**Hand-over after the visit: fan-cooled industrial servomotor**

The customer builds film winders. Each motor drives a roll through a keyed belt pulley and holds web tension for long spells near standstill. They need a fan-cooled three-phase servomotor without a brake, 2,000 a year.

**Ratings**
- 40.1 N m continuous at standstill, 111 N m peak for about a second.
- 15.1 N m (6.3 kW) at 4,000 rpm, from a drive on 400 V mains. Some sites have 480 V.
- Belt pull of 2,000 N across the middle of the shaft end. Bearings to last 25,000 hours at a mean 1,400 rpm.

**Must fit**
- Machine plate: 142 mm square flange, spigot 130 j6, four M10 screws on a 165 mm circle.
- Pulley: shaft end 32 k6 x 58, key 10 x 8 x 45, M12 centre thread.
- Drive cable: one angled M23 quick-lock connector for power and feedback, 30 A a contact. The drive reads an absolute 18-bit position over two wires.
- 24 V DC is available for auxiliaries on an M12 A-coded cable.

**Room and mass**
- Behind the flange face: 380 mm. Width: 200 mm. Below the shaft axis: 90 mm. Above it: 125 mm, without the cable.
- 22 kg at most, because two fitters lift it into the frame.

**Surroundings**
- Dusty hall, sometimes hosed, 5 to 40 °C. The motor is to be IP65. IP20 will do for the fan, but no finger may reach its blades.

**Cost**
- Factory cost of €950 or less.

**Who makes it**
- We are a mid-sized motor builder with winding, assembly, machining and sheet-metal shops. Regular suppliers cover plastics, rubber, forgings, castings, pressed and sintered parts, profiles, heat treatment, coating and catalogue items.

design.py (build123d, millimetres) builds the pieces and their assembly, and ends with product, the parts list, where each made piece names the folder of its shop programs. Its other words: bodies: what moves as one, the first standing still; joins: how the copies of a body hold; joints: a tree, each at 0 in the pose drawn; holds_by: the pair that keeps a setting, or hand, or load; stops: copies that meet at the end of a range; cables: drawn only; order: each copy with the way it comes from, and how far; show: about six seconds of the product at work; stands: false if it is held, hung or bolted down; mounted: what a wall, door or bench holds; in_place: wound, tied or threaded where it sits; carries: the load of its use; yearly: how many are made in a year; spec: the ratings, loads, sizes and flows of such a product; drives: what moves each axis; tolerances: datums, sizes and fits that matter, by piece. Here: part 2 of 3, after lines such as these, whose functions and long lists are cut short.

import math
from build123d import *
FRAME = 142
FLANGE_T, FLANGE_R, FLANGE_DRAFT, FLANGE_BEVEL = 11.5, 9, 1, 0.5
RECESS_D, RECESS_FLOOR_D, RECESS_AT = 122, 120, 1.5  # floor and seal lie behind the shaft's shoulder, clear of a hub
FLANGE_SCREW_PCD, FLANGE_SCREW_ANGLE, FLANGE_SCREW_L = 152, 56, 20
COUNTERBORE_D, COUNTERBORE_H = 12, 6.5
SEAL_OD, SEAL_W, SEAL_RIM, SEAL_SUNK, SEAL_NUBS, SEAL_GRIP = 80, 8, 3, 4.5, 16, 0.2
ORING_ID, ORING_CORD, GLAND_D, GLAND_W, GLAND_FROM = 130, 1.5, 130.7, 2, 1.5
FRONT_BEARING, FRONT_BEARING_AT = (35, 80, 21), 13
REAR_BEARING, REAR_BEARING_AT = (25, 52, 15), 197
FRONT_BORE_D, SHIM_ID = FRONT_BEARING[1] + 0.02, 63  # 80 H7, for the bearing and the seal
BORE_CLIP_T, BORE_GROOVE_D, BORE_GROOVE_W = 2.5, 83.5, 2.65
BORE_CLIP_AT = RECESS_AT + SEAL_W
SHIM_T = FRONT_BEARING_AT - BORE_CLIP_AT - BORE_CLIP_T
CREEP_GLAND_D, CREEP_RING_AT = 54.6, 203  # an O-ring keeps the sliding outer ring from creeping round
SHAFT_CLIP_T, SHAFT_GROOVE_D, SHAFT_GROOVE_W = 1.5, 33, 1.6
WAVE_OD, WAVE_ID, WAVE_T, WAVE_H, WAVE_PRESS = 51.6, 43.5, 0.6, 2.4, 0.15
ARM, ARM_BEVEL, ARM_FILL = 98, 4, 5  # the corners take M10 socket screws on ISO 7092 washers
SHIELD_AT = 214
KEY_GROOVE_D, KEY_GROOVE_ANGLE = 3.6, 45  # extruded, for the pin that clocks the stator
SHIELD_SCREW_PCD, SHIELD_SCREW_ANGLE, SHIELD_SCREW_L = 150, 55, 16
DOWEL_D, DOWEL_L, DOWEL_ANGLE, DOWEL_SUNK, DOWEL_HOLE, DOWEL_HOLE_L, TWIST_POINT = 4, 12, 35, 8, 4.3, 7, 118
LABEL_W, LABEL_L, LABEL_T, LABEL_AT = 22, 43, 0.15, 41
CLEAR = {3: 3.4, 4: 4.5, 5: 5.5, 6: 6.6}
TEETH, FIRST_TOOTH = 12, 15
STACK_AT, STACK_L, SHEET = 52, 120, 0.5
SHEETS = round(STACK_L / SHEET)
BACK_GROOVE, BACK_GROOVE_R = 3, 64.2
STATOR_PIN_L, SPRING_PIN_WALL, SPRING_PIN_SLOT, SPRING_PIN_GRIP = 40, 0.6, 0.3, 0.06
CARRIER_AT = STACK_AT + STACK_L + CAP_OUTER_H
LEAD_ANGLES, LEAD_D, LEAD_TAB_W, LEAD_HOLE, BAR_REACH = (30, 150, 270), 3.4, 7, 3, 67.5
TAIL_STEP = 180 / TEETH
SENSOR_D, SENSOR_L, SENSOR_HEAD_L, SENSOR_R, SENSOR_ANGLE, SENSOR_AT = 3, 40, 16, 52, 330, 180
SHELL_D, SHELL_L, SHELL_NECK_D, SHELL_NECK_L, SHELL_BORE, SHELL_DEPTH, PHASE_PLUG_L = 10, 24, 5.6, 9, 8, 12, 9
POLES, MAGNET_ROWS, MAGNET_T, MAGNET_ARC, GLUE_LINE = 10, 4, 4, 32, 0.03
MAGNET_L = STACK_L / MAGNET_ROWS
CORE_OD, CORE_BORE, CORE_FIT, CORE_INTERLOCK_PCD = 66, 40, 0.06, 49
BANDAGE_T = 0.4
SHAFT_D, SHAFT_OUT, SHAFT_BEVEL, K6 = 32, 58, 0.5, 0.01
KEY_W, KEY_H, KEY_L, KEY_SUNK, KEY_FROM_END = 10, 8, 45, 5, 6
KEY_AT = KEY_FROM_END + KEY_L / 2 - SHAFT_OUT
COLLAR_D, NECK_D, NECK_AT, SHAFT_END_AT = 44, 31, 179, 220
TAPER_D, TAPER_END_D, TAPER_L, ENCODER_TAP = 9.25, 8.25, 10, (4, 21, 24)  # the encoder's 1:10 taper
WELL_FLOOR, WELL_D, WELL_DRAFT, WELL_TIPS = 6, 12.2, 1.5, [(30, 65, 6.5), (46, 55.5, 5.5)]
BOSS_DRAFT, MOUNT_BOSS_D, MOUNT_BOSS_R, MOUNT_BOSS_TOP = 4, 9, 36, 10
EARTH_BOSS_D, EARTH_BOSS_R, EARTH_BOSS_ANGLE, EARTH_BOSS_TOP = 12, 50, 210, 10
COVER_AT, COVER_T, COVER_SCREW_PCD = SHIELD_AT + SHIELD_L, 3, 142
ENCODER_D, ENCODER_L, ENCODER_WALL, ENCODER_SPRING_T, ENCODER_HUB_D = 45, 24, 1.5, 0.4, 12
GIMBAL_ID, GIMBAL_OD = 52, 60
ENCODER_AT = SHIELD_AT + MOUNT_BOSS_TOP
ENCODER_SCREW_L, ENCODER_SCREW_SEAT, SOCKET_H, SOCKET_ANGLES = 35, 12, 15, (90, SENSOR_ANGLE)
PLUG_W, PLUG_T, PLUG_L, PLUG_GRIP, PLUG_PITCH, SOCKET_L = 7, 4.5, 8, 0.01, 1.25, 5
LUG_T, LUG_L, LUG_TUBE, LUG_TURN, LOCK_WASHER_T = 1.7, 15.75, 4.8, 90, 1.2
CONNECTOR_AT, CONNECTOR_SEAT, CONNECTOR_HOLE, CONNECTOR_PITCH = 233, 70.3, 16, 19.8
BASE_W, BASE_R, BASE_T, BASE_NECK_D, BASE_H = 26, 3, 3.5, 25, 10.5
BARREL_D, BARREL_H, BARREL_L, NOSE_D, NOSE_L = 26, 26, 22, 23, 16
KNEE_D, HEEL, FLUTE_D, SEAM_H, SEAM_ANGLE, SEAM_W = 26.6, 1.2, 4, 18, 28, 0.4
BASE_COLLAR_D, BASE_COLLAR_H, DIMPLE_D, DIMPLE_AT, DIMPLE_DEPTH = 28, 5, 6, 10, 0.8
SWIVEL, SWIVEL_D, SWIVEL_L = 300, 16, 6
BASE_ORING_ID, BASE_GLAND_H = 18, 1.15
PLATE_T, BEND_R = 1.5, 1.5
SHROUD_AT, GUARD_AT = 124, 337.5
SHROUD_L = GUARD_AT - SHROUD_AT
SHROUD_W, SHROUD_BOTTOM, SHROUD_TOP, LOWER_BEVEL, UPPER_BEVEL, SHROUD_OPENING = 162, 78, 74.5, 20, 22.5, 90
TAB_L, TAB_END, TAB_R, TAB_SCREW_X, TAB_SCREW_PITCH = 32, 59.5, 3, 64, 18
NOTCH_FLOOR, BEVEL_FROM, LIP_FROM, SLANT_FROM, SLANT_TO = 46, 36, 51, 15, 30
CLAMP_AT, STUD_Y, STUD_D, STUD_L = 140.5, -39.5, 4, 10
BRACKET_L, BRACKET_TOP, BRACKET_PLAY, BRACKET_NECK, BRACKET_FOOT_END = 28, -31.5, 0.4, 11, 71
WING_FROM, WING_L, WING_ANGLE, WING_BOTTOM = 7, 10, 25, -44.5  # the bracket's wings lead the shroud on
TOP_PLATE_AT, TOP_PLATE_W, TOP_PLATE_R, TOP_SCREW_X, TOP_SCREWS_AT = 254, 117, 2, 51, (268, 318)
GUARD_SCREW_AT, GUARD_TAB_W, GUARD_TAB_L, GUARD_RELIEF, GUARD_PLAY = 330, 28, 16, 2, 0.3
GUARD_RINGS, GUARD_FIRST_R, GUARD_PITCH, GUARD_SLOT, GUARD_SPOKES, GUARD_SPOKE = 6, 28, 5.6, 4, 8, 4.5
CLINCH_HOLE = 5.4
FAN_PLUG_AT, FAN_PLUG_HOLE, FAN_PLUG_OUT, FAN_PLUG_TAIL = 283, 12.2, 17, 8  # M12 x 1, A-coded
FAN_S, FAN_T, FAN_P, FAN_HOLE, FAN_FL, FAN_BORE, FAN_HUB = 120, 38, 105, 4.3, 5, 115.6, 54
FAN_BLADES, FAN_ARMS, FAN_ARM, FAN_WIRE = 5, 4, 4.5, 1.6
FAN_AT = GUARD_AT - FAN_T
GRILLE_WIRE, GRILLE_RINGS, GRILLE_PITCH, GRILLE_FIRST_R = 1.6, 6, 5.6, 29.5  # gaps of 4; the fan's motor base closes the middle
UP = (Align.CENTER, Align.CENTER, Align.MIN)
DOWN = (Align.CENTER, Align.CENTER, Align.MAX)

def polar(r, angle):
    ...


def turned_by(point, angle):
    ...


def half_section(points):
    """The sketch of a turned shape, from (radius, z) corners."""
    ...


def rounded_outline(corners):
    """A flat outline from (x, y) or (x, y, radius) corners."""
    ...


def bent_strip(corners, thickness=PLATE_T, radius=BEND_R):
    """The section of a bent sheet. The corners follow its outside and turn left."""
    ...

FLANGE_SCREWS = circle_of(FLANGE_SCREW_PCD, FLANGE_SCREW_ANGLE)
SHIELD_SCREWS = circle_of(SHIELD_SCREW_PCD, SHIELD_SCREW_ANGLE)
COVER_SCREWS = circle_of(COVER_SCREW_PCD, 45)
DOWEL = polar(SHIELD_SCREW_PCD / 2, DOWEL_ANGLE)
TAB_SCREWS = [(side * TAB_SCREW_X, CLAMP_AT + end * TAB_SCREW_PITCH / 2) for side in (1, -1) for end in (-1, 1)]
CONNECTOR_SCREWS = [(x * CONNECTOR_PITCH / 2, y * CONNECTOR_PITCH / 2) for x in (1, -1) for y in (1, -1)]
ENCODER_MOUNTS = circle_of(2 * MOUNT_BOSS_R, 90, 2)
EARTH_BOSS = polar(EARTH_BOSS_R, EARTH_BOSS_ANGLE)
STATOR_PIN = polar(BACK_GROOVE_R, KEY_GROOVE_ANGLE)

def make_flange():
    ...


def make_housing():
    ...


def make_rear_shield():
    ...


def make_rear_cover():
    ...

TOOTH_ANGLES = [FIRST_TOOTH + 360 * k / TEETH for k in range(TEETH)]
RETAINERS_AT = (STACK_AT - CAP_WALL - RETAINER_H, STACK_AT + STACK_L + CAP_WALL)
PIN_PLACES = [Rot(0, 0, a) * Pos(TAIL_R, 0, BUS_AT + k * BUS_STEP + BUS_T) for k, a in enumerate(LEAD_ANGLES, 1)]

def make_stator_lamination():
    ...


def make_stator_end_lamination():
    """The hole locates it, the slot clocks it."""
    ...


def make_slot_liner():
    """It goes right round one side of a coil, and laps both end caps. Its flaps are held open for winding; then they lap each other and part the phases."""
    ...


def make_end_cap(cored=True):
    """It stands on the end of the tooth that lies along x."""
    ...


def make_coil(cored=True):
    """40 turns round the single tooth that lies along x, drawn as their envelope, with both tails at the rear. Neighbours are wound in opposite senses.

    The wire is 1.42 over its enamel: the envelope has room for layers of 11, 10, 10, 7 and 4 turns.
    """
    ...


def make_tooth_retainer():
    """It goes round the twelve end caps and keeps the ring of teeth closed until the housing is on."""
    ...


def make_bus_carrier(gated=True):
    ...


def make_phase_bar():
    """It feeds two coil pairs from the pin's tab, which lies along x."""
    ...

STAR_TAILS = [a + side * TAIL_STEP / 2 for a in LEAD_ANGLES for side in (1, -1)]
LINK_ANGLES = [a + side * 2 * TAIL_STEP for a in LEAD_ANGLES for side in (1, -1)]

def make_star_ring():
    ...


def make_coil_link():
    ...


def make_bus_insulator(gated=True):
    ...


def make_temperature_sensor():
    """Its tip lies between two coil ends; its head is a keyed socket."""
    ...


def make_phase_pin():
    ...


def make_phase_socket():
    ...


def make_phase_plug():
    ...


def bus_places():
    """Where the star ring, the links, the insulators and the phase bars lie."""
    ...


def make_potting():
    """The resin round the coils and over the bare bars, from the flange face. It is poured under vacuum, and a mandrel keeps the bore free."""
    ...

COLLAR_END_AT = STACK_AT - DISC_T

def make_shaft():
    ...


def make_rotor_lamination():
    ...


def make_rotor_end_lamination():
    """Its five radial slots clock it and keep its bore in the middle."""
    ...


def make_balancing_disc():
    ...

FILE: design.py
def make_magnet():
    """Magnetised across its thickness: north and south take turns round the rotor."""
    inner, outer = CORE_OD / 2 + GLUE_LINE, CORE_OD / 2 + MAGNET_T
    with BuildPart() as magnet:
        with BuildSketch():
            with BuildLine():
                CenterArc((0, 0), (inner + outer) / 2, -MAGNET_ARC / 2, MAGNET_ARC)
            trace(line_width=outer - inner)
        extrude(amount=MAGNET_L, dir=(0, 0, 1))
    return magnet.part


def make_bandage():
    with BuildPart() as bandage:
        Cylinder(CORE_OD / 2 + MAGNET_T + BANDAGE_T, STACK_L, align=UP)
        Hole(CORE_OD / 2 + MAGNET_T)
    return bandage.part


# ---------------------------------------------------------------- fan unit

SIDE, TAB_TOP = SHROUD_W / 2, ARM / 2 + PLATE_T
SHROUD_HALF = [(SIDE - LOWER_BEVEL, -SHROUD_BOTTOM), (SIDE, LOWER_BEVEL - SHROUD_BOTTOM), (SIDE, SHROUD_TOP - UPPER_BEVEL),
               (SIDE - UPPER_BEVEL, SHROUD_TOP), (SHROUD_OPENING / 2, SHROUD_TOP)]
SHROUD_SECTION = [(-x, y) for x, y in reversed(SHROUD_HALF)] + SHROUD_HALF
TAB_SECTION = [(SIDE, NOTCH_FLOOR), (SIDE, TAB_TOP), (TAB_END, TAB_TOP)]
BRACKET_BACK = SIDE - PLATE_T - BRACKET_PLAY
BRACKET_SECTION = [(TAB_END, -TAB_TOP), (BRACKET_BACK, -TAB_TOP), (BRACKET_BACK, BRACKET_TOP)]
WING_RUN, WING_DROP = polar(WING_L, WING_ANGLE)
WING_SECTION = [(BRACKET_BACK - WING_DROP, -WING_FROM - WING_RUN), (BRACKET_BACK, -WING_FROM), (BRACKET_BACK, WING_FROM), (BRACKET_BACK - WING_DROP, WING_FROM + WING_RUN)]
TOP_STUDS, TOP_SCREWS = ([(side * TOP_SCREW_X, z) for z in TOP_SCREWS_AT] for side in (1, -1))
FAN_SCREWS = [(x * FAN_P / 2, y * FAN_P / 2) for x in (1, -1) for y in (1, -1)]
GUARD_TAB_X = SIDE - PLATE_T - GUARD_PLAY
BEVEL_MIDDLE = (SIDE - UPPER_BEVEL / 2, SHROUD_TOP - UPPER_BEVEL / 2)


def make_shroud():
    with BuildPart() as shroud:
        extrude(bent_strip(SHROUD_SECTION), SHROUD_L, dir=(0, 0, 1))
        split(bisect_by=Plane.YZ)
        # in front the upper bevel is cut back, and the side is bent in as a tab that lies in the housing's recess
        with Locations((0, NOTCH_FLOOR, 0)):
            Box(SHROUD_W, SHROUD_TOP, BEVEL_FROM, align=Align.MIN, mode=Mode.SUBTRACT)
        with BuildSketch(Plane((*SHROUD_HALF[2], 0), x_dir=(-1, 1, 0), z_dir=(1, 1, 0))):
            with BuildLine():
                Polyline((SLANT_FROM, BEVEL_FROM), (SLANT_TO, LIP_FROM), (2 * SLANT_TO, LIP_FROM), (2 * SLANT_TO, BEVEL_FROM), close=True)
            make_face()
        extrude(amount=SLANT_FROM, both=True, mode=Mode.SUBTRACT)
        extrude(bent_strip(TAB_SECTION), TAB_L, dir=(0, 0, 1))
        fillet([e for e in shroud.edges().filter_by(Axis.Y) if abs(e.center().X - TAB_END) < 0.01], TAB_R)
        with Locations(*[Location((x, TAB_TOP, z - SHROUD_AT), (-90, 0, 0)) for x, z in TAB_SCREWS if x > 0]):
            Hole(CLEAR[4] / 2, PLATE_T)
        with BuildSketch(Plane.YZ.offset(SIDE)):  # open slot for the bracket's stud, and the guard plate's screw
            with Locations((STUD_Y, 0)):
                SlotCenterToCenter(2 * (CLAMP_AT - SHROUD_AT), CLEAR[4], rotation=90)
            with Locations((0, GUARD_SCREW_AT - SHROUD_AT)):
                Circle(CLEAR[4] / 2)
        extrude(amount=-PLATE_T, mode=Mode.SUBTRACT)
        mirror(about=Plane.YZ)
        for places, d in ((TOP_SCREWS, CLINCH_HOLE), (TOP_STUDS, CLEAR[4])):
            with Locations(*[Location((x, SHROUD_TOP, z - SHROUD_AT), (-90, 0, 0)) for x, z in places]):
                Hole(d / 2, PLATE_T)
        with Locations(Plane((*BEVEL_MIDDLE, FAN_PLUG_AT - SHROUD_AT), z_dir=(1, 1, 0))):
            Hole(FAN_PLUG_HOLE / 2, PLATE_T + 1)
    return shroud.part


def make_shroud_bracket():
    """Its foot is screwed under the housing's arm; its stud stands in the shroud's slot."""
    with BuildPart() as bracket:
        extrude(Plane.XZ.offset(-WING_BOTTOM) * bent_strip(WING_SECTION), BRACKET_TOP - WING_BOTTOM, dir=(0, 1, 0))
        fillet([e for e in bracket.edges() if abs(e.length - PLATE_T) < 0.01 and abs(e.center().Z) > BRACKET_L / 2], TOP_PLATE_R)
        extrude(bent_strip(BRACKET_SECTION), BRACKET_NECK / 2, both=True)
        with BuildSketch(Plane.XZ.offset(TAB_TOP)):
            with Locations((TAB_END, 0)):
                RectangleRounded(BRACKET_FOOT_END - TAB_END, BRACKET_L, TOP_PLATE_R, align=(Align.MIN, Align.CENTER))
        extrude(amount=-PLATE_T)
        with Locations(*[Location((x, -TAB_TOP, z - CLAMP_AT), (90, 0, 0)) for x, z in TAB_SCREWS if x > 0]):
            Hole(CLEAR[4] / 2, PLATE_T)
        with Locations(Location((BRACKET_BACK, STUD_Y, 0), (0, 90, 0))):
            Hole(STUD_D / 2, PLATE_T)
    return bracket.part


def make_top_plate():
    """Drawn flat: y runs along the motor from the plate's front edge. Screws hold it on the right, flush studs on the left."""
    with BuildPart() as plate:
        with BuildSketch():
            RectangleRounded(TOP_PLATE_W, GUARD_AT - TOP_PLATE_AT, TOP_PLATE_R, align=(Align.CENTER, Align.MIN))
            with Locations(*[(-x, z - TOP_PLATE_AT) for x, z in TOP_SCREWS]):
                Circle(CLEAR[4] / 2, mode=Mode.SUBTRACT)
            with Locations(*[(-x, z - TOP_PLATE_AT) for x, z in TOP_STUDS]):
                Circle(STUD_D / 2, mode=Mode.SUBTRACT)
        extrude(amount=PLATE_T)
    return plate.part


def guard_face():
    """The guard plate's flat face, up to where its two tabs begin to bend."""
    half = [*SHROUD_HALF[:3], (SIDE - UPPER_BEVEL - PLATE_T, SHROUD_TOP + PLATE_T)]
    with BuildSketch() as face:
        add(rounded_outline([(x, y, BEND_R + PLATE_T) for x, y in [(-x, y) for x, y in reversed(half)] + half]))
        with Locations(*[Rot(0, 0, a) * Pos(GUARD_TAB_X - PLATE_T - BEND_R, 0) for a in (0, 180)]):
            Rectangle(GUARD_TAB_L, GUARD_TAB_W + 2 * GUARD_RELIEF, align=(Align.MIN, Align.CENTER), mode=Mode.SUBTRACT)
            with GridLocations(0, GUARD_TAB_W + GUARD_RELIEF, 1, 2):
                SlotCenterToCenter(GUARD_RELIEF, GUARD_RELIEF, mode=Mode.SUBTRACT)
        for k in range(GUARD_RINGS):  # air inlet: slots of 4, with the blades 3 behind their mouths (ISO 13857)
            r = GUARD_FIRST_R + k * GUARD_PITCH
            spare = math.degrees((GUARD_SPOKE + GUARD_SLOT) / 2 / r)
            with BuildLine(mode=Mode.PRIVATE):
                arc = CenterArc((0, 0), r, spare, 360 / GUARD_SPOKES - 2 * spare)
            with PolarLocations(0, GUARD_SPOKES):
                SlotArc(arc, GUARD_SLOT, mode=Mode.SUBTRACT)
        with Locations(*FAN_SCREWS):
            Circle(CLEAR[4] / 2, mode=Mode.SUBTRACT)
    return face.sketch


GUARD_TAB_SECTION = [(GUARD_TAB_X, PLATE_T - GUARD_TAB_L), (GUARD_TAB_X, PLATE_T), (GUARD_TAB_X - 2 * (PLATE_T + BEND_R), PLATE_T)]


def make_guard_plate():
    with BuildPart() as tab:
        extrude(Plane.XZ * bent_strip(GUARD_TAB_SECTION), GUARD_TAB_W / 2, both=True)
        fillet(tab.edges().filter_by(Axis.X).group_by(Axis.Z)[0], TOP_PLATE_R)
        with Locations(Location((GUARD_TAB_X, 0, GUARD_SCREW_AT - GUARD_AT), (0, 90, 0))):
            Hole(CLINCH_HOLE / 2, PLATE_T)
    with BuildPart() as guard:
        extrude(guard_face(), PLATE_T, dir=(0, 0, 1))
        with PolarLocations(0, 2):
            add(tab.part)
    return guard.part


# ---------------------------------------------------------------- bought parts

def make_cap_screw(d, length):
    """ISO 4762"""
    head, key = {3: (5.5, 2.5), 4: (7, 3), 5: (8.5, 4), 6: (10, 5)}[d]
    with BuildPart() as screw:
        revolve(half_section([(0, -length), (0.4 * d, -length), (d / 2, d / 10 - length), (d / 2, 0), (head / 2, 0), (head / 2, 0.9 * d), (head / 2 - d / 10, d), (0, d)]), Axis.Z)
        with BuildSketch(Plane.XY.offset(d)):
            RegularPolygon(key / 2, 6, major_radius=False)
        extrude(amount=-0.55 * d, mode=Mode.SUBTRACT)
    return screw.part


def make_button_screw(d, length):
    """ISO 7380"""
    head, high, key = {3: (5.7, 1.65, 2), 4: (7.6, 2.2, 2.5)}[d]
    with BuildPart() as screw:
        with BuildSketch(Plane.XZ):
            with BuildLine():
                Polyline((0.21 * head, high), (0, high), (0, -length), (0.4 * d, -length), (d / 2, d / 10 - length), (d / 2, 0), (head / 2, 0), (head / 2, 0.15 * high))
                RadiusArc((head / 2, 0.15 * high), (0.21 * head, high), -0.55 * head)
            make_face()
        revolve(axis=Axis.Z)
        with BuildSketch(Plane.XY.offset(high)):
            RegularPolygon(key / 2, 6, major_radius=False)
        extrude(amount=-0.6 * high, mode=Mode.SUBTRACT)
    return screw.part


def make_lock_nut():
    """ISO 10511 M4"""
    with BuildPart() as nut:
        with BuildSketch():
            RegularPolygon(7 / 2, 6, major_radius=False)
        extrude(amount=3.2)
        Cylinder(6.8 / 2, 5, align=UP)
        fillet(nut.edges().group_by(Axis.Z)[-1], 0.6)
        Hole(4 / 2)
    return nut.part


def make_ring(bore, outside, high):
    with BuildPart() as ring:
        Cylinder(outside / 2, high, align=UP)
        Hole(bore / 2)
    return ring.part


def make_lock_washer():
    """DIN 127 B M5, spread and pressed flat."""
    with BuildPart() as washer:
        add(make_ring(5.6, 9.2, LOCK_WASHER_T))
        with Locations(Location((4.6, 0, LOCK_WASHER_T / 2), (30, 0, 0))):
            Box(4.6, 0.3, 4 * LOCK_WASHER_T, mode=Mode.SUBTRACT)
    return washer.part


def make_clinch_nut():
    with BuildPart() as nut:
        Cylinder(7.9 / 2, 2, align=UP)
        Cylinder(CLINCH_HOLE / 2, 0.9, align=DOWN)
        Hole(4 / 2)
    return nut.part


def make_pin(d, length):
    with BuildPart() as pin:
        Cylinder(d / 2, length, align=UP)
        chamfer(pin.edges().sort_by(Axis.Z)[-1], d / 10)
    return pin.part


def make_stator_pin():
    """ISO 8752, sprung shut in its groove, with its slot outward."""
    with BuildPart() as pin:
        Cylinder((BACK_GROOVE + SPRING_PIN_GRIP) / 2, STATOR_PIN_L, align=UP)
        chamfer(pin.edges().filter_by(GeomType.CIRCLE), SPRING_PIN_WALL / 2)
        Hole(BACK_GROOVE / 2 - SPRING_PIN_WALL)
        Box(BACK_GROOVE, SPRING_PIN_SLOT, STATOR_PIN_L, align=(Align.MIN, Align.CENTER, Align.MIN), mode=Mode.SUBTRACT)
    return pin.part


def make_o_ring(bore):
    with BuildPart() as ring:
        Torus((bore + ORING_CORD) / 2, ORING_CORD / 2)
    return ring.part


def ball_track(bore, outside, width, play=0.0):
    """The ring that a bearing's balls sweep."""
    with BuildPart() as track:
        with Locations((0, 0, width / 2)):
            Torus((bore + outside) / 4, 0.15 * (outside - bore) + play)
    return track.part


def make_bearing_inner(bore, outside, width):
    with BuildPart() as ring:
        Cylinder(bore / 2 + 0.16 * (outside - bore), width, align=UP)
        Hole(bore / 2)
        chamfer([e for e in ring.edges().filter_by(GeomType.CIRCLE) if e.radius < bore / 2 + 0.1], 0.6)
        add(ball_track(bore, outside, width, 0.03), mode=Mode.SUBTRACT)
    return ring.part


def make_bearing_outer(bore, outside, width):
    """The outer ring, with the balls behind their two seals."""
    lip, land, r = bore / 2 + 0.16 * (outside - bore) + 0.3, outside / 2 - 0.15 * (outside - bore), outside / 2
    with BuildPart() as ring:
        revolve(half_section([(lip, 0.5), (land, 0.5), (land, 0), (r - 0.6, 0), (r, 0.6), (r, width - 0.6), (r - 0.6, width), (land, width),
                              (land, width - 0.5), (lip, width - 0.5)]), Axis.Z)
        add(ball_track(bore, outside, width))
    return ring.part


def make_bore_circlip():
    outer, back, lug, hole, gap = BORE_GROOVE_D / 2, 7, 8.5, 3, 12
    reach, across = outer - lug + hole, gap / 2 + hole
    turn = math.asin(across / reach)
    with BuildPart() as ring:
        with BuildSketch():
            Circle(outer + back)
            with Locations((0, -0.2 * back)):
                Circle(outer - 0.8 * back, mode=Mode.SUBTRACT)  # off centre: the ring thins toward its lugs
            with Locations(*[Rot(0, 0, side * math.degrees(turn)) * Pos(-side * gap / 4, -outer) for side in (1, -1)]):
                Rectangle(2 * hole + gap / 2, 2 * lug)
            Circle(outer, mode=Mode.INTERSECT)
            Rectangle(gap, 2 * outer, align=(Align.CENTER, Align.MAX), mode=Mode.SUBTRACT)
            with Locations(*[(side * across, -reach * math.cos(turn)) for side in (-1, 1)]):
                Circle(hole / 2, mode=Mode.SUBTRACT)
        extrude(amount=BORE_CLIP_T)
    return ring.part


def make_shaft_circlip():
    inner, back, lug, hole, wide, gap = SHAFT_GROOVE_D / 2, 3.9, 5.6, 2.5, 5, 5
    across = (gap + wide) / 2
    with BuildPart() as ring:
        with BuildSketch():
            with Locations((0, 0.2 * back)):
                Circle(inner + 0.8 * back)
            with Locations((-across, -0.6 * inner), (across, -0.6 * inner)):
                Rectangle(wide, inner + lug, align=(Align.CENTER, Align.MAX))
            Circle(inner + lug, mode=Mode.INTERSECT)
            Circle(inner, mode=Mode.SUBTRACT)
            Rectangle(gap, inner + 2 * lug, align=(Align.CENTER, Align.MAX), mode=Mode.SUBTRACT)
            down = math.sqrt((inner + lug - hole) ** 2 - across**2)
            with Locations((-across, -down), (across, -down)):
                Circle(hole / 2, mode=Mode.SUBTRACT)
        extrude(amount=SHAFT_CLIP_T)
    return ring.part


def make_wave_spring():
    """Three waves, whose crests press into the bearing's outer ring and the shield."""
    middle = (WAVE_H - WAVE_T) / 2
    rims = [Edge.make_spline([(*polar(d / 2, a), middle + polar(middle + WAVE_PRESS, 3 * a)[0]) for a in range(0, 360, 10)], periodic=True) for d in (WAVE_ID, WAVE_OD)]
    with BuildPart() as spring:
        extrude(Face.make_surface_from_curves(*rims), amount=WAVE_T, dir=(0, 0, 1))
    return spring.part


def make_shaft_seal():
    """Its rim and the collar of its lip stand out from a sunk face."""
    r, rim = FRONT_BEARING[0] / 2, (SEAL_OD + SEAL_GRIP) / 2
    with BuildPart() as seal:
        revolve(half_section([(rim - SEAL_RIM, 0), (rim - 0.5, 0), (rim, 0.5), (rim, SEAL_W - 0.7), (rim - 0.5, SEAL_W), (r + 1.5, SEAL_W), (r + 1.2, SEAL_SUNK),
                              (r - SEAL_GRIP, 3), (r + 1, 1.5), (r + 3, 1.5), (r + 4, 3), (r + 4.5, SEAL_SUNK), (rim - SEAL_RIM - 0.5, SEAL_SUNK)]), Axis.Z)
        with Locations((0, 0, SEAL_SUNK)):  # nubs inside the rim
            with PolarLocations(rim - SEAL_RIM, SEAL_NUBS):
                Box(2, 2, SEAL_SUNK - 1, align=DOWN)
    return seal.part


def make_key():
    with BuildPart() as key:
        with BuildSketch():
            SlotOverall(KEY_L, KEY_W)
        extrude(amount=KEY_H)
        chamfer(key.edges().group_by(Axis.Z)[0] + key.edges().group_by(Axis.Z)[-1], 0.4)
    return key.part


def make_label():
    with BuildPart() as label:
        with BuildSketch():
            RectangleRounded(LABEL_W, LABEL_L, 1)
        extrude(amount=LABEL_T)
    return label.part


def plug_section(grip=0.0):
    """A plug's keyed outline, across x."""
    w, t = PLUG_W / 2 + grip, PLUG_T / 2 + grip
    return Plane.YZ * rounded_outline([(-w, -t), (w, -t), (w, t - 1.5), (w - 1.5, t), (-w, t)])


def make_encoder_body():
    """The can, with sockets for the data line and the temperature sensor. Its spring mount is a gimbal ring, whose four arcs take 0.5 of end travel."""
    r = ENCODER_D / 2
    with BuildPart() as body:
        with BuildSketch():
            SlotCenterToCenter(2 * MOUNT_BOSS_R, MOUNT_BOSS_D, rotation=90)
            Circle(GIMBAL_OD / 2)
            Circle(GIMBAL_ID / 2, mode=Mode.SUBTRACT)
            Rectangle((GIMBAL_ID + GIMBAL_OD) / 2, MOUNT_BOSS_D)
            with Locations(*ENCODER_MOUNTS):
                Circle(CLEAR[3] / 2, mode=Mode.SUBTRACT)
        extrude(amount=ENCODER_SPRING_T)
        Cylinder(r, ENCODER_L, align=UP)
        chamfer(body.edges().group_by(Axis.Z)[-1], 1)
        sockets = [Rot(0, 0, a) * Pos(r, 0, SOCKET_H) for a in SOCKET_ANGLES]
        with Locations(*sockets):
            with Locations((-1, 0, 0)):
                Box(SOCKET_L + 1, PLUG_W + 2, PLUG_T + 2, align=(Align.MIN, Align.CENTER, Align.CENTER))
        for socket in sockets:
            extrude(socket * plug_section(), SOCKET_L, mode=Mode.SUBTRACT)
        with Locations((0, 0, 6)):  # above the unit's own bearings
            Cylinder(r - ENCODER_WALL, ENCODER_L - 6 - ENCODER_WALL, align=UP, mode=Mode.SUBTRACT)
        Hole(ENCODER_HUB_D / 2 + 0.05)
    return body.part


def make_encoder_shaft():
    """Taper, hub and code disc."""
    end, hub, disc = SHAFT_END_AT - ENCODER_AT, ENCODER_HUB_D / 2, ENCODER_D / 2 - 4
    short = TAPER_L - 1
    with BuildPart() as shaft:
        revolve(half_section([(CLEAR[4] / 2, end - short), (TAPER_D / 2 - short / 20, end - short), (TAPER_D / 2, end), (TAPER_D / 2, end + 1), (hub, end + 1), (hub, 7),
                              (hub + 4, 7), (hub + 4, 10), (disc, 10), (disc, 11), (hub, 11), (hub, ENCODER_SCREW_SEAT), (CLEAR[4] / 2, ENCODER_SCREW_SEAT)]), Axis.Z)
    return shaft.part


def make_encoder_board():
    with BuildPart() as board:
        with Locations((0, 0, SOCKET_H - 1)):
            add(make_ring(ENCODER_HUB_D, ENCODER_D - 2 * ENCODER_WALL, 1.6))
            with Locations((0, ENCODER_D / 2 - 7, 0)):  # light source and receiver, over the disc's tracks
                Box(6, 6, 2, align=DOWN)
        with Locations((0, 0, SOCKET_H + 0.6)):
            with PolarLocations(ENCODER_D / 2 - 9, 4, 45):
                Box(6, 8, 1.2, align=UP)
    return board.part


def make_signal_plug():
    with BuildPart() as plug:
        extrude(plug_section(PLUG_GRIP), PLUG_L)
    return plug.part


def make_earth_terminal():
    palm, barrel = 8.5, 7
    with BuildPart() as lug:
        with BuildSketch():
            Circle(palm / 2)
            Rectangle(LUG_L - barrel + 1, LUG_TUBE, align=(Align.MIN, Align.CENTER))
            Circle(5.3 / 2, mode=Mode.SUBTRACT)
        extrude(amount=LUG_T)
        with Locations(Location((LUG_L, 0, LUG_TUBE / 2 + 0.2), (0, 90, 0))):
            Cylinder(LUG_TUBE / 2, barrel, align=DOWN)
            Hole(3.1 / 2, barrel - 1)
    return lug.part


def swivel_sector(start, span, play):
    """A stop inside the swivel, seen from above."""
    with BuildSketch(Plane.XY.offset(BASE_H - 2 + play)) as sector:
        with BuildLine():
            CenterArc((0, 0), SWIVEL_D / 2 + 0.75, start, span)
        trace(line_width=1.7)
    return sector.sketch


def make_connector_base():
    with BuildPart() as base:
        with BuildSketch():
            RectangleRounded(BASE_W, BASE_W, BASE_R)
        extrude(amount=BASE_T)
        Cylinder(BASE_NECK_D / 2, BASE_H, align=UP)
        with Locations((0, 0, BASE_H)):  # the swivel's collar
            Cylinder(BASE_COLLAR_D / 2, BASE_COLLAR_H, align=DOWN)
        chamfer(base.edges().group_by(Axis.Z)[-1], (BASE_COLLAR_D - KNEE_D) / 2)
        with Locations(*[(x, y, BASE_T) for x, y in CONNECTOR_SCREWS]):
            Cylinder(3.1, BASE_H, align=UP, mode=Mode.SUBTRACT)  # room for the screws' heads
            Hole(3.2 / 2)
        with Locations((0, 0, BASE_H)):  # swivel seat, with the track of the stop
            Hole(SWIVEL_D / 2 + 0.05, SWIVEL_L)
            Hole(SWIVEL_D / 2 + 1.7, 2)
        extrude(swivel_sector(250, 40, 0).moved(Pos(0, -0.2)), 2, dir=(0, 0, 1))
        add(make_ring(BASE_ORING_ID - 0.4, BASE_ORING_ID + 2 * GLAND_W - 0.4, BASE_GLAND_H), mode=Mode.SUBTRACT)
    return base.part


def make_connector_elbow():
    """Two barrels that meet in a mitre; the mouth points along y."""
    r = BARREL_D / 2
    mitre = Plane((0, 0, BARREL_H), x_dir=(1, 0, 0), z_dir=(0, 1, 1))
    with BuildPart() as upright:
        with Locations((0, 0, BASE_H)):
            Cylinder(KNEE_D / 2, BARREL_H + r, align=UP)
            with Locations(*CONNECTOR_SCREWS):  # flutes let the key reach the screws
                Cylinder(FLUTE_D / 2, BARREL_H + r, align=UP, mode=Mode.SUBTRACT)
        split(bisect_by=mitre, keep=Keep.BOTTOM)
        with BuildSketch(Plane((0, 0, SEAM_H), x_dir=(1, 0, 0), z_dir=(0, *polar(1, 90 + SEAM_ANGLE)))):  # seam of the knee's cap
            Rectangle(2 * KNEE_D, 2 * KNEE_D)
            Ellipse(KNEE_D / 2 - SEAM_W, (KNEE_D / 2 - SEAM_W) / polar(1, SEAM_ANGLE)[0], mode=Mode.SUBTRACT)
        extrude(amount=SEAM_W, mode=Mode.SUBTRACT)
    with BuildPart() as elbow:
        with BuildSketch(Plane.XZ.offset(r)):
            with Locations((0, BARREL_H)):
                Circle(r)
                Rectangle(BARREL_D + 0.8, 4)
                Rectangle(4, BARREL_D + 0.4)
        extrude(amount=-r - BARREL_L)
        split(bisect_by=mitre, keep=Keep.TOP)
        with Locations(Location((0, 0, BARREL_H), (-90, 0, 0))):  # dimples in the barrel's top and sides
            with PolarLocations(r - DIMPLE_DEPTH, 3, 180, 180, endpoint=True):
                with Locations(Location((0, 0, DIMPLE_AT), (0, 90, 0))):
                    Cylinder(DIMPLE_D / 2, DIMPLE_D, align=UP, mode=Mode.SUBTRACT)
        add(upright.part)
        split(bisect_by=Plane((0, HEEL - r, BARREL_H + r - HEEL), z_dir=(0, -1, 1)), keep=Keep.BOTTOM)  # blunt heel
        with Locations((0, 0, BASE_H)):  # swivel journal and its stop
            Cylinder(SWIVEL_D / 2, SWIVEL_L - 0.2, align=DOWN)
        extrude(swivel_sector(80, 360 - SWIVEL - 40, 0.2), 1.8, dir=(0, 0, 1))
    return elbow.part

def make_connector_nose():
    """The plated M23 quick-lock end, along z."""
    with BuildPart() as nose:
        Cylinder(NOSE_D / 2, NOSE_L, align=UP)
        chamfer(nose.edges().sort_by(Axis.Z)[-1], 0.6)
        with Locations((0, 0, 2)):
            add(make_ring(NOSE_D - 1.4, NOSE_D + 2, 1.5), mode=Mode.SUBTRACT)
        with Locations((0, 0, 7)):
            with PolarLocations(NOSE_D / 2, 3, 30):  # the quick lock's three flats
                Box(1.8, 8, NOSE_L, align=UP, mode=Mode.SUBTRACT)
        Hole(NOSE_D / 2 - 2)
    return nose.part


def make_connector_insert():
    """Four power pins and four signal pins."""
    with BuildPart() as insert:
        Cylinder(NOSE_D / 2 - 2, 6, align=UP)
        with PolarLocations(5.5, 4, 0, 180, endpoint=True):
            Cylinder(1.3, NOSE_L - 2, align=UP)
        with PolarLocations(6, 4, 225, 90, endpoint=True):
            Cylinder(0.5, NOSE_L - 3, align=UP)
    return insert.part


def make_fan_plug_shell():
    with BuildPart() as shell:
        with Locations((0, 0, -FAN_PLUG_TAIL)):
            Cylinder(12 / 2, FAN_PLUG_TAIL + FAN_PLUG_OUT, align=UP)
        chamfer(shell.edges().sort_by(Axis.Z)[-1], 0.5)
        with BuildSketch():
            RegularPolygon(15 / 2, 6, major_radius=False)
        extrude(amount=4)
        Hole(10 / 2)
    return shell.part


def make_fan_plug_insert():
    with BuildPart() as insert:
        with Locations((0, 0, -FAN_PLUG_TAIL)):
            Cylinder(10 / 2, FAN_PLUG_TAIL + 7, align=UP)
        with Locations((0, 0, -FAN_PLUG_TAIL - 3)):
            with PolarLocations(2.75, 4, 45):
                Cylinder(0.5, FAN_PLUG_TAIL + FAN_PLUG_OUT + 1, align=UP)
    return insert.part


def make_fan_plug_nut():
    with BuildPart() as nut:
        with BuildSketch():
            RegularPolygon(15 / 2, 6, major_radius=False)
            Circle(12 / 2, mode=Mode.SUBTRACT)
        extrude(amount=3)
    return nut.part


def make_fan_frame():
    with BuildPart() as frame:
        with BuildSketch(Plane.XY, Plane.XY.offset(FAN_T - FAN_FL)):
            RectangleRounded(FAN_S, FAN_S, (FAN_S - FAN_P) * 0.42)
        extrude(amount=FAN_FL)
        Cylinder(FAN_S / 2 - 0.2, FAN_T, align=UP)
        Hole(FAN_BORE / 2)
        Cylinder(FAN_HUB / 2, FAN_ARM, align=UP)  # motor's base, with its board inside
        with PolarLocations((FAN_BORE + FAN_HUB) / 4, FAN_ARMS):
            Box((FAN_BORE - FAN_HUB) / 2 + 2, 2 * FAN_WIRE + 1.4, FAN_ARM, align=UP)
        with Locations(*FAN_SCREWS):
            Hole(FAN_HOLE / 2)
    return frame.part


def make_fan_rotor():
    low, high = FAN_ARM + 0.4, FAN_T - 1.5
    tall, tip = high - low - 0.8, FAN_BORE / 2 - 1.5
    with BuildPart() as blade:
        for r, lean in ((FAN_HUB / 2 - 5, 48), (tip + 2, 28)):
            c, s = polar(1, lean)
            half = tall / s / 2 * 0.9
            with BuildSketch(Plane((r, 0, (low + high) / 2), (0, c, s), (1, 0, 0))):
                with BuildLine():
                    ThreePointArc((-half, 0), (0, half * 0.14 + 1.3), (half, 0))
                    ThreePointArc((half, 0), (0, half * 0.14), (-half, 0))
                make_face()
        loft()
        with Locations((0, 0, low)):
            Cylinder(tip, high - low, align=UP, mode=Mode.INTERSECT)
    with BuildPart() as rotor:
        with Locations((0, 0, low)):
            Cylinder(FAN_HUB / 2, high - low, align=UP)
        fillet(rotor.edges().group_by(Axis.Z)[-1], 2)
        with PolarLocations(0, FAN_BLADES):
            add(blade.part)
    return rotor.part


def make_fan_grille():
    """Wire rings welded on four legs that end in eyes."""
    r, reach = GRILLE_WIRE / 2, FAN_P / math.sqrt(2) - CLEAR[4] / 2 - GRILLE_WIRE / 2
    with BuildPart() as grille:
        with Locations(*FAN_SCREWS):
            add(make_ring(CLEAR[4], CLEAR[4] + 2 * GRILLE_WIRE + 0.5, GRILLE_WIRE))
        with PolarLocations(reach, 4, 45):
            with Locations(Location((0, 0, r), (0, 90, 0))):
                Cylinder(r - 0.05, reach - GRILLE_FIRST_R + GRILLE_WIRE, align=DOWN)
        with Locations((0, 0, GRILLE_WIRE + r - 0.4)):
            for k in range(GRILLE_RINGS):
                Torus(GRILLE_FIRST_R + k * GRILLE_PITCH, r)
    return grille.part


# ---------------------------------------------------------------- assembly

AXIS_H = SHROUD_BOTTOM
MOTOR = Plane((0, 0, AXIS_H), x_dir=(-1, 0, 0), z_dir=(0, 1, 0)).location
STACK_MIDDLE = STACK_AT + STACK_L / 2
FORWARD, UPWARD, DOWNWARD = Rot(180, 0, 0), Rot(-90, 0, 0), Rot(90, 0, 0)
CONNECTOR = Pos(0, CONNECTOR_AT, AXIS_H + CONNECTOR_SEAT)
FAN_PLUG = MOTOR * Plane((*BEVEL_MIDDLE, FAN_PLUG_AT), x_dir=(0, 0, 1), z_dir=(1, 1, 0)).location
GLAND_MIDDLE = GLAND_FROM + GLAND_W / 2
WASHER_T = {4: 0.8, 5: 1}


def at(z, x=0.0, y=0.0, turn=0.0):
    """A place in the motor, z behind the flange face."""
    return MOTOR * Pos(x, y, z) * Rot(0, 0, turn)


def on_side(side, x, y, z):
    """A place on the left or right side, with its z axis pointing outward."""
    return at(z, side * x, y) * Rot(0, side * 90, 0)


if __name__ == "__main__":
    stator_sheet, rotor_sheet, liner, end_cap, coil = make_stator_lamination(), make_rotor_lamination(), make_slot_liner(), make_end_cap(), make_coil()
    phase_bar, link, insulator, magnet, disc = make_phase_bar(), make_coil_link(), make_bus_insulator(), make_magnet(), make_balancing_disc()
    bracket, o_ring, plug, clinch_nut = make_shroud_bracket(), make_o_ring(ORING_ID), make_signal_plug(), make_clinch_nut()
    flange_screw, shield_screw = make_cap_screw(6, FLANGE_SCREW_L), make_cap_screw(5, SHIELD_SCREW_L)
    m3x8, m4x8, m4x10, m4x14 = make_button_screw(3, 8), make_button_screw(4, 8), make_button_screw(4, 10), make_button_screw(4, 14)
    washer, lock_nut, stud, dowel = make_ring(4.3, 9, WASHER_T[4]), make_lock_nut(), make_pin(STUD_D, STUD_L), make_pin(DOWEL_D, DOWEL_L)
    end_sheet, retainer = make_stator_end_lamination(), make_tooth_retainer()
    phase_pin, phase_socket, phase_plug = make_phase_pin(), make_phase_socket(), make_phase_plug()
    star_places, link_places, insulator_places, bar_places = bus_places()
    earth_at = SHIELD_AT + EARTH_BOSS_TOP
    nose = CONNECTOR * Pos(0, BARREL_L, BARREL_H) * UPWARD * Rot(0, 0, 180)
    assembly = Compound(children=[
        at(0) * make_flange(),  # Flange-1
        at(FLANGE_T) * make_housing(),  # Housing-1
        at(SHIELD_AT) * make_rear_shield(),  # Rear shield-1
        at(COVER_AT) * make_rear_cover(),  # Rear cover-1
        *[at(z) * o_ring for z in (FLANGE_T + GLAND_MIDDLE, SHIELD_AT - GLAND_MIDDLE, COVER_AT - GLAND_MIDDLE)],  # Housing O-ring
        *[at(COUNTERBORE_H, x, y) * FORWARD * flange_screw for x, y in FLANGE_SCREWS],  # Flange screw
        *[at(SHIELD_AT + WELL_FLOOR, x, y) * shield_screw for x, y in SHIELD_SCREWS],  # Shield screw
        *[at(COVER_AT + COVER_T, x, y) * m4x10 for x, y in COVER_SCREWS],  # Cover screw
        *[at(z, *DOWEL) * flip * dowel for z, flip in ((SHIELD_AT - DOWEL_SUNK, Rot()), (FLANGE_T + DOWEL_SUNK, FORWARD))],  # Dowel
        Pos(0, LABEL_AT, AXIS_H + FRAME / 2) * make_label(),  # Label-1
        *[at(STACK_AT + k * SHEET, turn=a) * stator_sheet for a in TOOTH_ANGLES for k in range(SHEETS - 1)],  # Stator lamination
        *[at(STACK_AT + STACK_L - SHEET, turn=a) * end_sheet for a in TOOTH_ANGLES],  # Stator end lamination
        at(STACK_AT, *STATOR_PIN, KEY_GROOVE_ANGLE) * make_stator_pin(),  # Stator pin-1
        *[at(z) * retainer for z in RETAINERS_AT],  # Tooth retainer
        *[at(STACK_MIDDLE, turn=a) * flip * liner for a in TOOTH_ANGLES for flip in (Rot(), FORWARD)],  # Slot liner
        *[at(z, turn=a) * flip * end_cap for z, flip in ((STACK_AT, FORWARD), (STACK_AT + STACK_L, Rot())) for a in TOOTH_ANGLES],  # End cap
        *[at(STACK_MIDDLE, turn=a) * coil for a in TOOTH_ANGLES],  # Stator coil
        at(SENSOR_AT, *polar(SENSOR_R, SENSOR_ANGLE), SENSOR_ANGLE) * make_temperature_sensor(),  # Temperature sensor-1
        at(CARRIER_AT) * make_bus_carrier(),  # Bus carrier-1
        MOTOR * star_places[0] * make_star_ring(),  # Star ring-1
        *[MOTOR * place * link for place in link_places],  # Coil link
        *[MOTOR * place * insulator for place in insulator_places],  # Bus insulator
        *[MOTOR * place * phase_bar for place in bar_places],  # Phase bar
        at(0) * make_potting(),  # Potting-1
        *[MOTOR * place * phase_pin for place in PIN_PLACES],  # Phase pin
        *[MOTOR * place * phase_socket for place in PIN_PLACES],  # Phase socket
        *[MOTOR * place * Pos(0, 0, SHELL_L) * phase_plug for place in PIN_PLACES],  # Phase plug
        at(0) * make_shaft(),  # Shaft-1
        Pos(0, KEY_AT, AXIS_H + SHAFT_D / 2 - KEY_SUNK) * Rot(0, 0, 90) * make_key(),  # Key-1
        *[at(z) * disc for z in (COLLAR_END_AT, STACK_AT + STACK_L)],  # Balancing disc
        *[at(STACK_AT + k * SHEET) * rotor_sheet for k in range(SHEETS - 1)],  # Rotor lamination
        at(STACK_AT + STACK_L - SHEET) * make_rotor_end_lamination(),  # Rotor end lamination-1
        *[at(STACK_AT + row * MAGNET_L, turn=360 * k / POLES) * magnet for row in range(MAGNET_ROWS) for k in range(POLES)],  # Rotor magnet
        at(STACK_AT) * make_bandage(),  # Bandage-1
        at(FRONT_BEARING_AT) * make_bearing_inner(*FRONT_BEARING),  # Front bearing inner ring-1
        at(FRONT_BEARING_AT) * make_bearing_outer(*FRONT_BEARING),  # Front bearing outer ring-1
        at(REAR_BEARING_AT) * make_bearing_inner(*REAR_BEARING),  # Rear bearing inner ring-1
        at(REAR_BEARING_AT) * make_bearing_outer(*REAR_BEARING),  # Rear bearing outer ring-1
        at(BORE_CLIP_AT) * make_bore_circlip(),  # Bore circlip-1
        at(FRONT_BEARING_AT - SHIM_T) * make_ring(SHIM_ID, FRONT_BEARING[1] - 0.2, SHIM_T),  # Shim ring-1
        at(CREEP_RING_AT) * make_o_ring(REAR_BEARING[1]),  # Creep O-ring-1
        at(FRONT_BEARING_AT - SHAFT_CLIP_T) * make_shaft_circlip(),  # Shaft circlip-1
        at(REAR_BEARING_AT + REAR_BEARING[2]) * make_wave_spring(),  # Wave spring-1
        at(RECESS_AT) * make_shaft_seal(),  # Shaft seal-1
        at(ENCODER_AT) * make_encoder_body(),  # Encoder body-1
        at(ENCODER_AT) * make_encoder_board(),  # Encoder board-1
        at(ENCODER_AT) * make_encoder_shaft(),  # Encoder shaft and disc-1
        at(ENCODER_AT + ENCODER_SCREW_SEAT) * make_cap_screw(4, ENCODER_SCREW_L),  # Encoder screw, thread lock-1
        *[at(ENCODER_AT + ENCODER_SPRING_T, x, y) * m3x8 for x, y in ENCODER_MOUNTS],  # Encoder mount screw, thread lock
        *[at(ENCODER_AT + SOCKET_H, *polar(ENCODER_D / 2, a), a) * plug for a in SOCKET_ANGLES],  # Signal plug
        at(SENSOR_AT + SENSOR_L - SOCKET_L, *polar(SENSOR_R, SENSOR_ANGLE), SENSOR_ANGLE) * Rot(0, -90, 0) * plug,  # Signal plug-3
        at(earth_at, *EARTH_BOSS, LUG_TURN) * make_earth_terminal(),  # Earth terminal-1
        at(earth_at + LUG_T, *EARTH_BOSS) * make_ring(5.3, 10, WASHER_T[5]),  # Earth washer-1
        at(earth_at + LUG_T + WASHER_T[5], *EARTH_BOSS) * make_lock_washer(),  # Earth lock washer-1
        at(earth_at + LUG_T + WASHER_T[5] + LOCK_WASHER_T, *EARTH_BOSS) * make_cap_screw(5, 12),  # Earth screw-1
        CONNECTOR * Pos(0, 0, BASE_GLAND_H / 2) * make_o_ring(BASE_ORING_ID),  # Connector O-ring-1
        CONNECTOR * make_connector_base(),  # Connector base-1
        CONNECTOR * make_connector_elbow(),  # Connector elbow-1
        nose * make_connector_nose(),  # Connector nose-1
        nose * make_connector_insert(),  # Connector insert-1
        *[CONNECTOR * Pos(x, y, BASE_T) * m3x8 for x, y in CONNECTOR_SCREWS],  # Connector screw
        at(SHROUD_AT) * make_shroud(),  # Shroud-1
        Pos(0, TOP_PLATE_AT, AXIS_H + SHROUD_TOP) * make_top_plate(),  # Top plate-1
        at(GUARD_AT) * make_guard_plate(),  # Guard plate-1
        *[at(z, x, SHROUD_TOP - PLATE_T) * DOWNWARD * clinch_nut for x, z in TOP_SCREWS],  # Clinch nut
        *[on_side(side, GUARD_TAB_X - PLATE_T, 0, GUARD_SCREW_AT) * FORWARD * clinch_nut for side in (1, -1)],  # Clinch nut
        *[at(z, x, SHROUD_TOP + PLATE_T) * UPWARD * m4x8 for x, z in TOP_SCREWS],  # Plate screw
        *[on_side(side, SIDE, 0, GUARD_SCREW_AT) * m4x8 for side in (1, -1)],  # Plate screw
        *[at(z, x, SHROUD_TOP + PLATE_T) * DOWNWARD * stud for x, z in TOP_STUDS],  # Plate stud
        *[at(z, x, SHROUD_TOP - PLATE_T) * DOWNWARD * lock_nut for x, z in TOP_STUDS],  # Plate nut
        *[at(z, x, TAB_TOP) * UPWARD * m4x8 for x, z in TAB_SCREWS],  # Shroud screw, thread lock
        *[at(CLAMP_AT) * Rot(0, turn, 0) * bracket for turn in (0, 180)],  # Shroud bracket
        *[at(z, x, -TAB_TOP) * DOWNWARD * m4x8 for x, z in TAB_SCREWS],  # Bracket screw, thread lock
        *[on_side(side, BRACKET_BACK - PLATE_T, STUD_Y, CLAMP_AT) * stud for side in (1, -1)],  # Bracket stud
        *[on_side(side, SIDE, STUD_Y, CLAMP_AT) * washer for side in (1, -1)],  # Shroud washer
        *[on_side(side, SIDE + WASHER_T[4], STUD_Y, CLAMP_AT) * lock_nut for side in (1, -1)],  # Shroud nut
        at(FAN_AT) * make_fan_frame(),  # Fan frame-1
        at(FAN_AT) * make_fan_rotor(),  # Fan rotor-1
        at(FAN_AT) * FORWARD * make_fan_grille(),  # Fan grille-1
        *[at(z, x, y) * flip * m4x14 for z, flip in ((GUARD_AT + PLATE_T, Rot()), (FAN_AT - GRILLE_WIRE, FORWARD)) for x, y in FAN_SCREWS],  # Fan screw
        *[at(z, x, y) * flip * lock_nut for z, flip in ((GUARD_AT - FAN_FL, FORWARD), (FAN_AT + FAN_FL, Rot())) for x, y in FAN_SCREWS],  # Fan nut
        FAN_PLUG * make_fan_plug_shell(),  # Fan plug shell-1
        FAN_PLUG * make_fan_plug_insert(),  # Fan plug insert-1
        FAN_PLUG * Pos(0, 0, -PLATE_T) * FORWARD * make_fan_plug_nut(),  # Fan plug nut-1
    ])


# ---------------------------------------------------------------- product

def spot(x, y, z):
    """A point of the motor, in the product's frame."""
    return [round(-x, 2), round(z, 2), round(y + AXIS_H, 2)]


def way(x, y, z):
    return [round(-x, 3), round(z, 3), round(y, 3)]


def copies(name, count, first=1):
    return [f"{name}-{k}" for k in range(first, first + count)]


def put(names, source, travel):
    return {"put": [names] if isinstance(names, str) else names, "from": source, "travel": travel}


def stacked(sheets):
    """The strokes of the stacking die, which a pack leaves in one piece."""
    return [{"put": sheets[:1]}] + [put(sheet, REAR, 2 * SHEET) for sheet in sheets[1:]]


def made(folder, material, finish):
    return {"folder": folder, "material": material, "finish": finish}


def bought(name, material, finish, grams, **more):
    return {"bought": name, "material": material, "finish": finish, "grams": grams, **more}


def thread(male, d, pitch, start, end):
    return {"male": male, "d": d, "pitch": pitch, "from": [0, 0, start], "to": [0, 0, end]}


def fit(d, z, size, ra=1.6):
    return {"at": [d / 2, 0, z], "size": size, "position": 0.05, "ra": ra}


def level(x, y, z):
    """A faced seat in the chain of lengths from the front bearing to the encoder."""
    return {"at": [x, y, z], "place": 0.05}


def cable(d, finish, *points):
    return {"d": d, "finish": finish, "through": [["frame", spot(*p), way(*heading)] for p, heading in points]}


def terminal(k):
    """One of the five places where a lead enters the connector's base."""
    x, z = polar(5, 72 * k - 90)
    return x, CONNECTOR_SEAT, CONNECTOR_AT + z


def to_terminal(k):
    """The last stretch of a lead, from beside the encoder up into the connector."""
    x, _, z = terminal(k)
    side = math.copysign(1, x)
    return ((side * 18, 42, z), (-side * 0.766, 0.643, 0)), (terminal(k), (0, 1, 0))


def phase_lead(k):
    """From a phase plug to the connector. The lowest goes round the encoder."""
    x, y, z = (PIN_PLACES[k] * Pos(0, 0, SHELL_L + PHASE_PLUG_L)).position
    start, side = ((x, y, z), (0, 0, 1)), math.copysign(1, x)
    if y > 0:
        return start, ((x - side * 11, y + 6, z + 12), (-side * 0.866, 0.5, 0)), *to_terminal(2 if side > 0 else 3)
    return (start, ((x + 15, y + 3, z + 15), (0.94, 0.34, 0.1)), ((39, -22, z + 16), (0.34, 0.94, -0.1)), ((34, 18, terminal(1)[2]), (-0.42, 0.9, -0.1)), *to_terminal(1))


def plug_end(angle, side):
    return *turned_by((ENCODER_D / 2 + PLUG_L, side * PLUG_PITCH / 2), angle), ENCODER_AT + SOCKET_H


def data_lead(side):
    x, y, z = terminal(0)
    return (plug_end(90, side), (0, 1, 0)), ((x - side * PLUG_PITCH / 2, y, z), (0, 1, 0))


def sensor_lead(side):
    """From the plug in the sensor's head to the encoder."""
    x, y = turned_by((SENSOR_R, side * PLUG_PITCH / 2), SENSOR_ANGLE)
    return ((x, y, SENSOR_AT + SENSOR_L - SOCKET_L + PLUG_L), (0, 0, 1)), (plug_end(SENSOR_ANGLE, side), (*polar(-1, SENSOR_ANGLE), 0))


def fan_lead(side):
    """From the plug's pins down the shroud's side to the arm of the fan that carries its leads."""
    x, y = (v - polar(FAN_PLUG_TAIL + 3, 45)[0] for v in BEVEL_MIDDLE)
    z = FAN_AT + FAN_ARM / 2 + side * FAN_WIRE / 2
    return (((x, y, FAN_PLUG_AT + side * 1.9), (*polar(-1, 45), 0)), ((FAN_S / 2 + 2, 36, FAN_PLUG_AT + 4 + side * 1.9), (0.4, -0.9, 0.2)),
            ((FAN_S / 2 + 11, 11, z - 2), (0, -1, 0.2)), ((FAN_S / 2, 0, z), (-1, 0, 0)))


FRONT, REAR, ABOVE, BELOW = [0, -1, 0], [0, 1, 0], [0, 0, 1], [0, 0, -1]
LEFT, RIGHT, BEVEL_OUT = way(1, 0, 0), way(-1, 0, 0), way(*polar(1, 45), 0)
GREY = "#58585a paint"
TOOTH_PACKS = [[*copies("Stator lamination", SHEETS - 1, 1 + k * (SHEETS - 1)), f"Stator end lamination-{k + 1}"] for k in range(TEETH)]
PINNED_PACK = TOOTH_PACKS[TOOTH_ANGLES.index(KEY_GROOVE_ANGLE)]
ROTOR_SHEETS = [*copies("Rotor lamination", SHEETS - 1), "Rotor end lamination-1"]
PINS, SOCKETS, PHASE_PLUGS = (copies(name, len(LEAD_ANGLES)) for name in ("Phase pin", "Phase socket", "Phase plug"))
COILS, LINERS, MAGNETS = copies("Stator coil", TEETH), copies("Slot liner", 2 * TEETH), copies("Rotor magnet", POLES * MAGNET_ROWS)
FRONT_CAPS, REAR_CAPS = copies("End cap", TEETH), copies("End cap", TEETH, TEETH + 1)
ENCODER = ["Encoder body-1", "Encoder board-1", "Encoder shaft and disc-1"]
ELBOW = ["Connector elbow-1", "Connector nose-1", "Connector insert-1"]
# Each bar with the angles of the coil tails that it joins: two coils in series, two such pairs a phase, in star
BUS = [("Star ring-1", STAR_TAILS),
       *[(f"Coil link-{k}", (a - TAIL_STEP / 2, a + TAIL_STEP / 2)) for k, a in enumerate(LINK_ANGLES, 1)],
       *[(f"Phase bar-{k}", (a - BAR_REACH, a + BAR_REACH)) for k, a in enumerate(LEAD_ANGLES, 1)]]
LUG_END = (*(Vector(EARTH_BOSS) + Vector(polar(LUG_L, LUG_TURN))).to_tuple()[:2], SHIELD_AT + EARTH_BOSS_TOP + LUG_TUBE / 2 + 0.2)

BEARING_FILL = "non-contact FKM seals, polyurea high-temperature grease"
FRONT_BEARING_NAME = f"ball bearing 6307-2RZ/C3 35 x 80 x 21, C 35.1 kN, {BEARING_FILL}"
REAR_BEARING_NAME = f"ball bearing 6205-2RZ/C3 25 x 52 x 15, C 14.8 kN, {BEARING_FILL}"
PHASE_SOCKET_NAME = "single-pole keyed header with a 4 mm solder pin, 630 V 50 A"
ENCODER_NAME = "absolute optical encoder 18 bit, 45 x 24, taper shaft 9.25, two-wire line 7 to 12 V, with spring mount for 0.5 mm of end travel each way"
CONNECTOR_NAME = "angled swivel receptacle M23 quick-lock with friction joint, 4 power contacts 630 V 30 A, 4 signal contacts, IP67"
FAN_NAME = "axial fan 120 x 120 x 38, 24 V, 185 m3/h"
FAN_PLUG_NAME = "power inlet for 24 V DC, circular connector M12 A, 4 pins, male, panel, front mount, 4 A"

product = {
    "name": "Fan-cooled industrial servomotor, 142 mm flange, 40.1 N m",
    "yearly": 2000,
    "pieces": {
        "Flange": made("flange", "aluminium A380", "aluminium"),
        "Housing": made("housing", "aluminium 6063-T6", GREY),
        "Rear shield": made("rear_shield", "aluminium A380", GREY),
        "Rear cover": made("rear_cover", "aluminium A380", GREY),
        "Shaft": made("shaft", "steel C45", "bright steel"),
        "Stator lamination": made("stator_lamination", "electrical steel M400-50A", "steel"),
        "Stator end lamination": made("stator_end_lamination", "electrical steel M400-50A", "steel"),
        "Rotor lamination": made("rotor_lamination", "electrical steel M400-50A", "steel"),
        "Rotor end lamination": made("rotor_end_lamination", "electrical steel M400-50A", "steel"),
        "Balancing disc": made("balancing_disc", "aluminium 6061-T6", "aluminium"),
        "End cap": made("end_cap", "PPS-GF40", "#e8e2cf plastic"),
        "Slot liner": made("slot_liner", "PET", "#efe6c8 plastic"),  # polyester film faced with aramid paper (NMN, class F)
        "Tooth retainer": made("tooth_retainer", "PBT-GF30 V0", "black plastic"),
        "Bus carrier": made("bus_carrier", "PPS-GF40", "black plastic"),
        "Bus insulator": made("bus_insulator", "PPS-GF40", "#e8e2cf plastic"),
        "Phase bar": made("phase_bar", "copper", "copper"),
        "Star ring": made("star_ring", "copper", "copper"),
        "Coil link": made("coil_link", "copper", "copper"),
        "Shroud": made("shroud", "steel DC01", GREY),
        "Shroud bracket": made("shroud_bracket", "steel DC01", GREY),
        "Top plate": made("top_plate", "steel DC01", GREY),
        "Guard plate": made("guard_plate", "steel DC01", GREY),
        "Stator coil": bought("enamelled copper wire 1.32 mm, grade 2, class 200, 12.2 m wound as 40 turns", "copper", "copper", 151),
        "Potting": bought("epoxy potting resin, class F, 235 ml", "epoxy", "#3a2c22 plastic", 378),
        "Bandage": bought("glass fibre banding tape 0.2 x 20, resin impregnated, two layers", "glass fibre", "#d9d2a8 plastic", 21),
        "Rotor magnet": bought("neodymium arc magnet N40UH, R37 x R33 x 32 deg x 30", "neodymium", "nickel", 17.5),
        "Temperature sensor": bought("winding temperature sensor PT1000, insulated stem 3 x 24, keyed socket", "PPS", "white plastic", 1.4),
        "Front bearing inner ring": bought(FRONT_BEARING_NAME, "bearing steel 100Cr6", "bright steel", 140),
        "Front bearing outer ring": bought(FRONT_BEARING_NAME, "bearing steel 100Cr6", "bright steel", 320),
        "Rear bearing inner ring": bought(REAR_BEARING_NAME, "bearing steel 100Cr6", "bright steel", 40),
        "Rear bearing outer ring": bought(REAR_BEARING_NAME, "bearing steel 100Cr6", "bright steel", 90),
        "Bore circlip": bought("bore circlip DIN 472 80 x 2.5, groove 83.5 x 2.65", "spring steel", "blackened spring steel", 26),
        "Shim ring": bought("shim ring 63 x 80 x 1, steel, DIN 988", "steel", "bright steel", 15),  # its thickness is picked to leave no end play
        "Shaft circlip": bought("shaft circlip DIN 471 35 x 1.5, groove 33 x 1.6", "spring steel", "blackened spring steel", 4.2),
        "Wave spring": bought("wave spring washer for bearing 6205, 51.6 x 43.5 x 0.6, free height 4, 100 N", "spring steel", "bright steel", 2.85, flexible=True),
        "Shaft seal": bought("rotary shaft seal 35 x 80 x 8, type A, fkm", "rubber FKM", "#573d36 plastic", 54),
        "Key": bought("parallel key DIN6885 A 10 x 8 x 45, steel C45", "steel C45", "bright steel", 27),
        "Housing O-ring": {"bought": "ORING 130x1.5", "material": "rubber FKM"},
        "Creep O-ring": {"bought": "ORING 52x1.5", "material": "rubber FKM"},
        "Connector O-ring": {"bought": "ORING 18x1.5", "material": "rubber FKM"},
        "Label": bought("self-adhesive label 22 x 43", "PET", "#3f3f41 plastic", 0.2),
        "Encoder body": bought(ENCODER_NAME, "aluminium", "aluminium", 60),
        "Encoder board": bought(ENCODER_NAME, "FR4", "green plastic", 8),
        "Encoder shaft and disc": bought(ENCODER_NAME, "stainless steel", "bright steel", 22),
        "Signal plug": bought("keyed crimp plug, 2 contacts, 1.25 mm pitch, 50 V 1 A", "PA6", "white plastic", 0.3),
        "Earth terminal": bought("bare ring terminal 4 mm2, M5", "copper, tinned", "tin", 1.5),
        "Phase pin": bought(PHASE_SOCKET_NAME, "brass", "tin", 2.6),
        "Phase socket": bought(PHASE_SOCKET_NAME, "PPS-GF40", "black plastic", 1),
        "Phase plug": bought("single-pole keyed crimp plug for a 4 mm pin, 4 mm2, latching, 630 V 50 A", "PBT-GF30 V0", "black plastic", 3.5),
        "Connector base": bought(CONNECTOR_NAME, "zinc", "#4c4c4e paint", 25),
        "Connector elbow": bought(CONNECTOR_NAME, "zinc", "#4c4c4e paint", 65),
        "Connector nose": bought(CONNECTOR_NAME, "zinc", "nickel", 13),
        "Connector insert": bought(CONNECTOR_NAME, "PA6", "black plastic", 12),
        "Fan frame": bought(FAN_NAME, "pbt, glass-filled", "black plastic", 179.8),
        "Fan rotor": bought(FAN_NAME, "pbt, glass-filled, on a steel ring magnet", "dark grey plastic", 124),
        "Fan grille": bought("wire finger guard for a 120 mm fan, 6 rings, gaps of 4 mm at most", "steel wire, nickel plated", "nickel", 30),
        "Fan plug shell": bought(FAN_PLUG_NAME, "brass, nickel plated", "nickel", 10, threads=[thread(True, 12, 1, -FAN_PLUG_TAIL, 0)]),
        "Fan plug insert": bought(FAN_PLUG_NAME, "pa66", "black plastic", 2.5),
        "Fan plug nut": bought("panel nut M12 x 1, 15 across flats", "brass, nickel plated", "nickel", 2, threads=[thread(False, 12, 1, 0, 3)]),
        "Flange screw": {"bought": f"ISO4762 M6x{FLANGE_SCREW_L}", "finish": "zinc steel"},
        "Shield screw": {"bought": f"ISO4762 M5x{SHIELD_SCREW_L}", "finish": "zinc steel"},
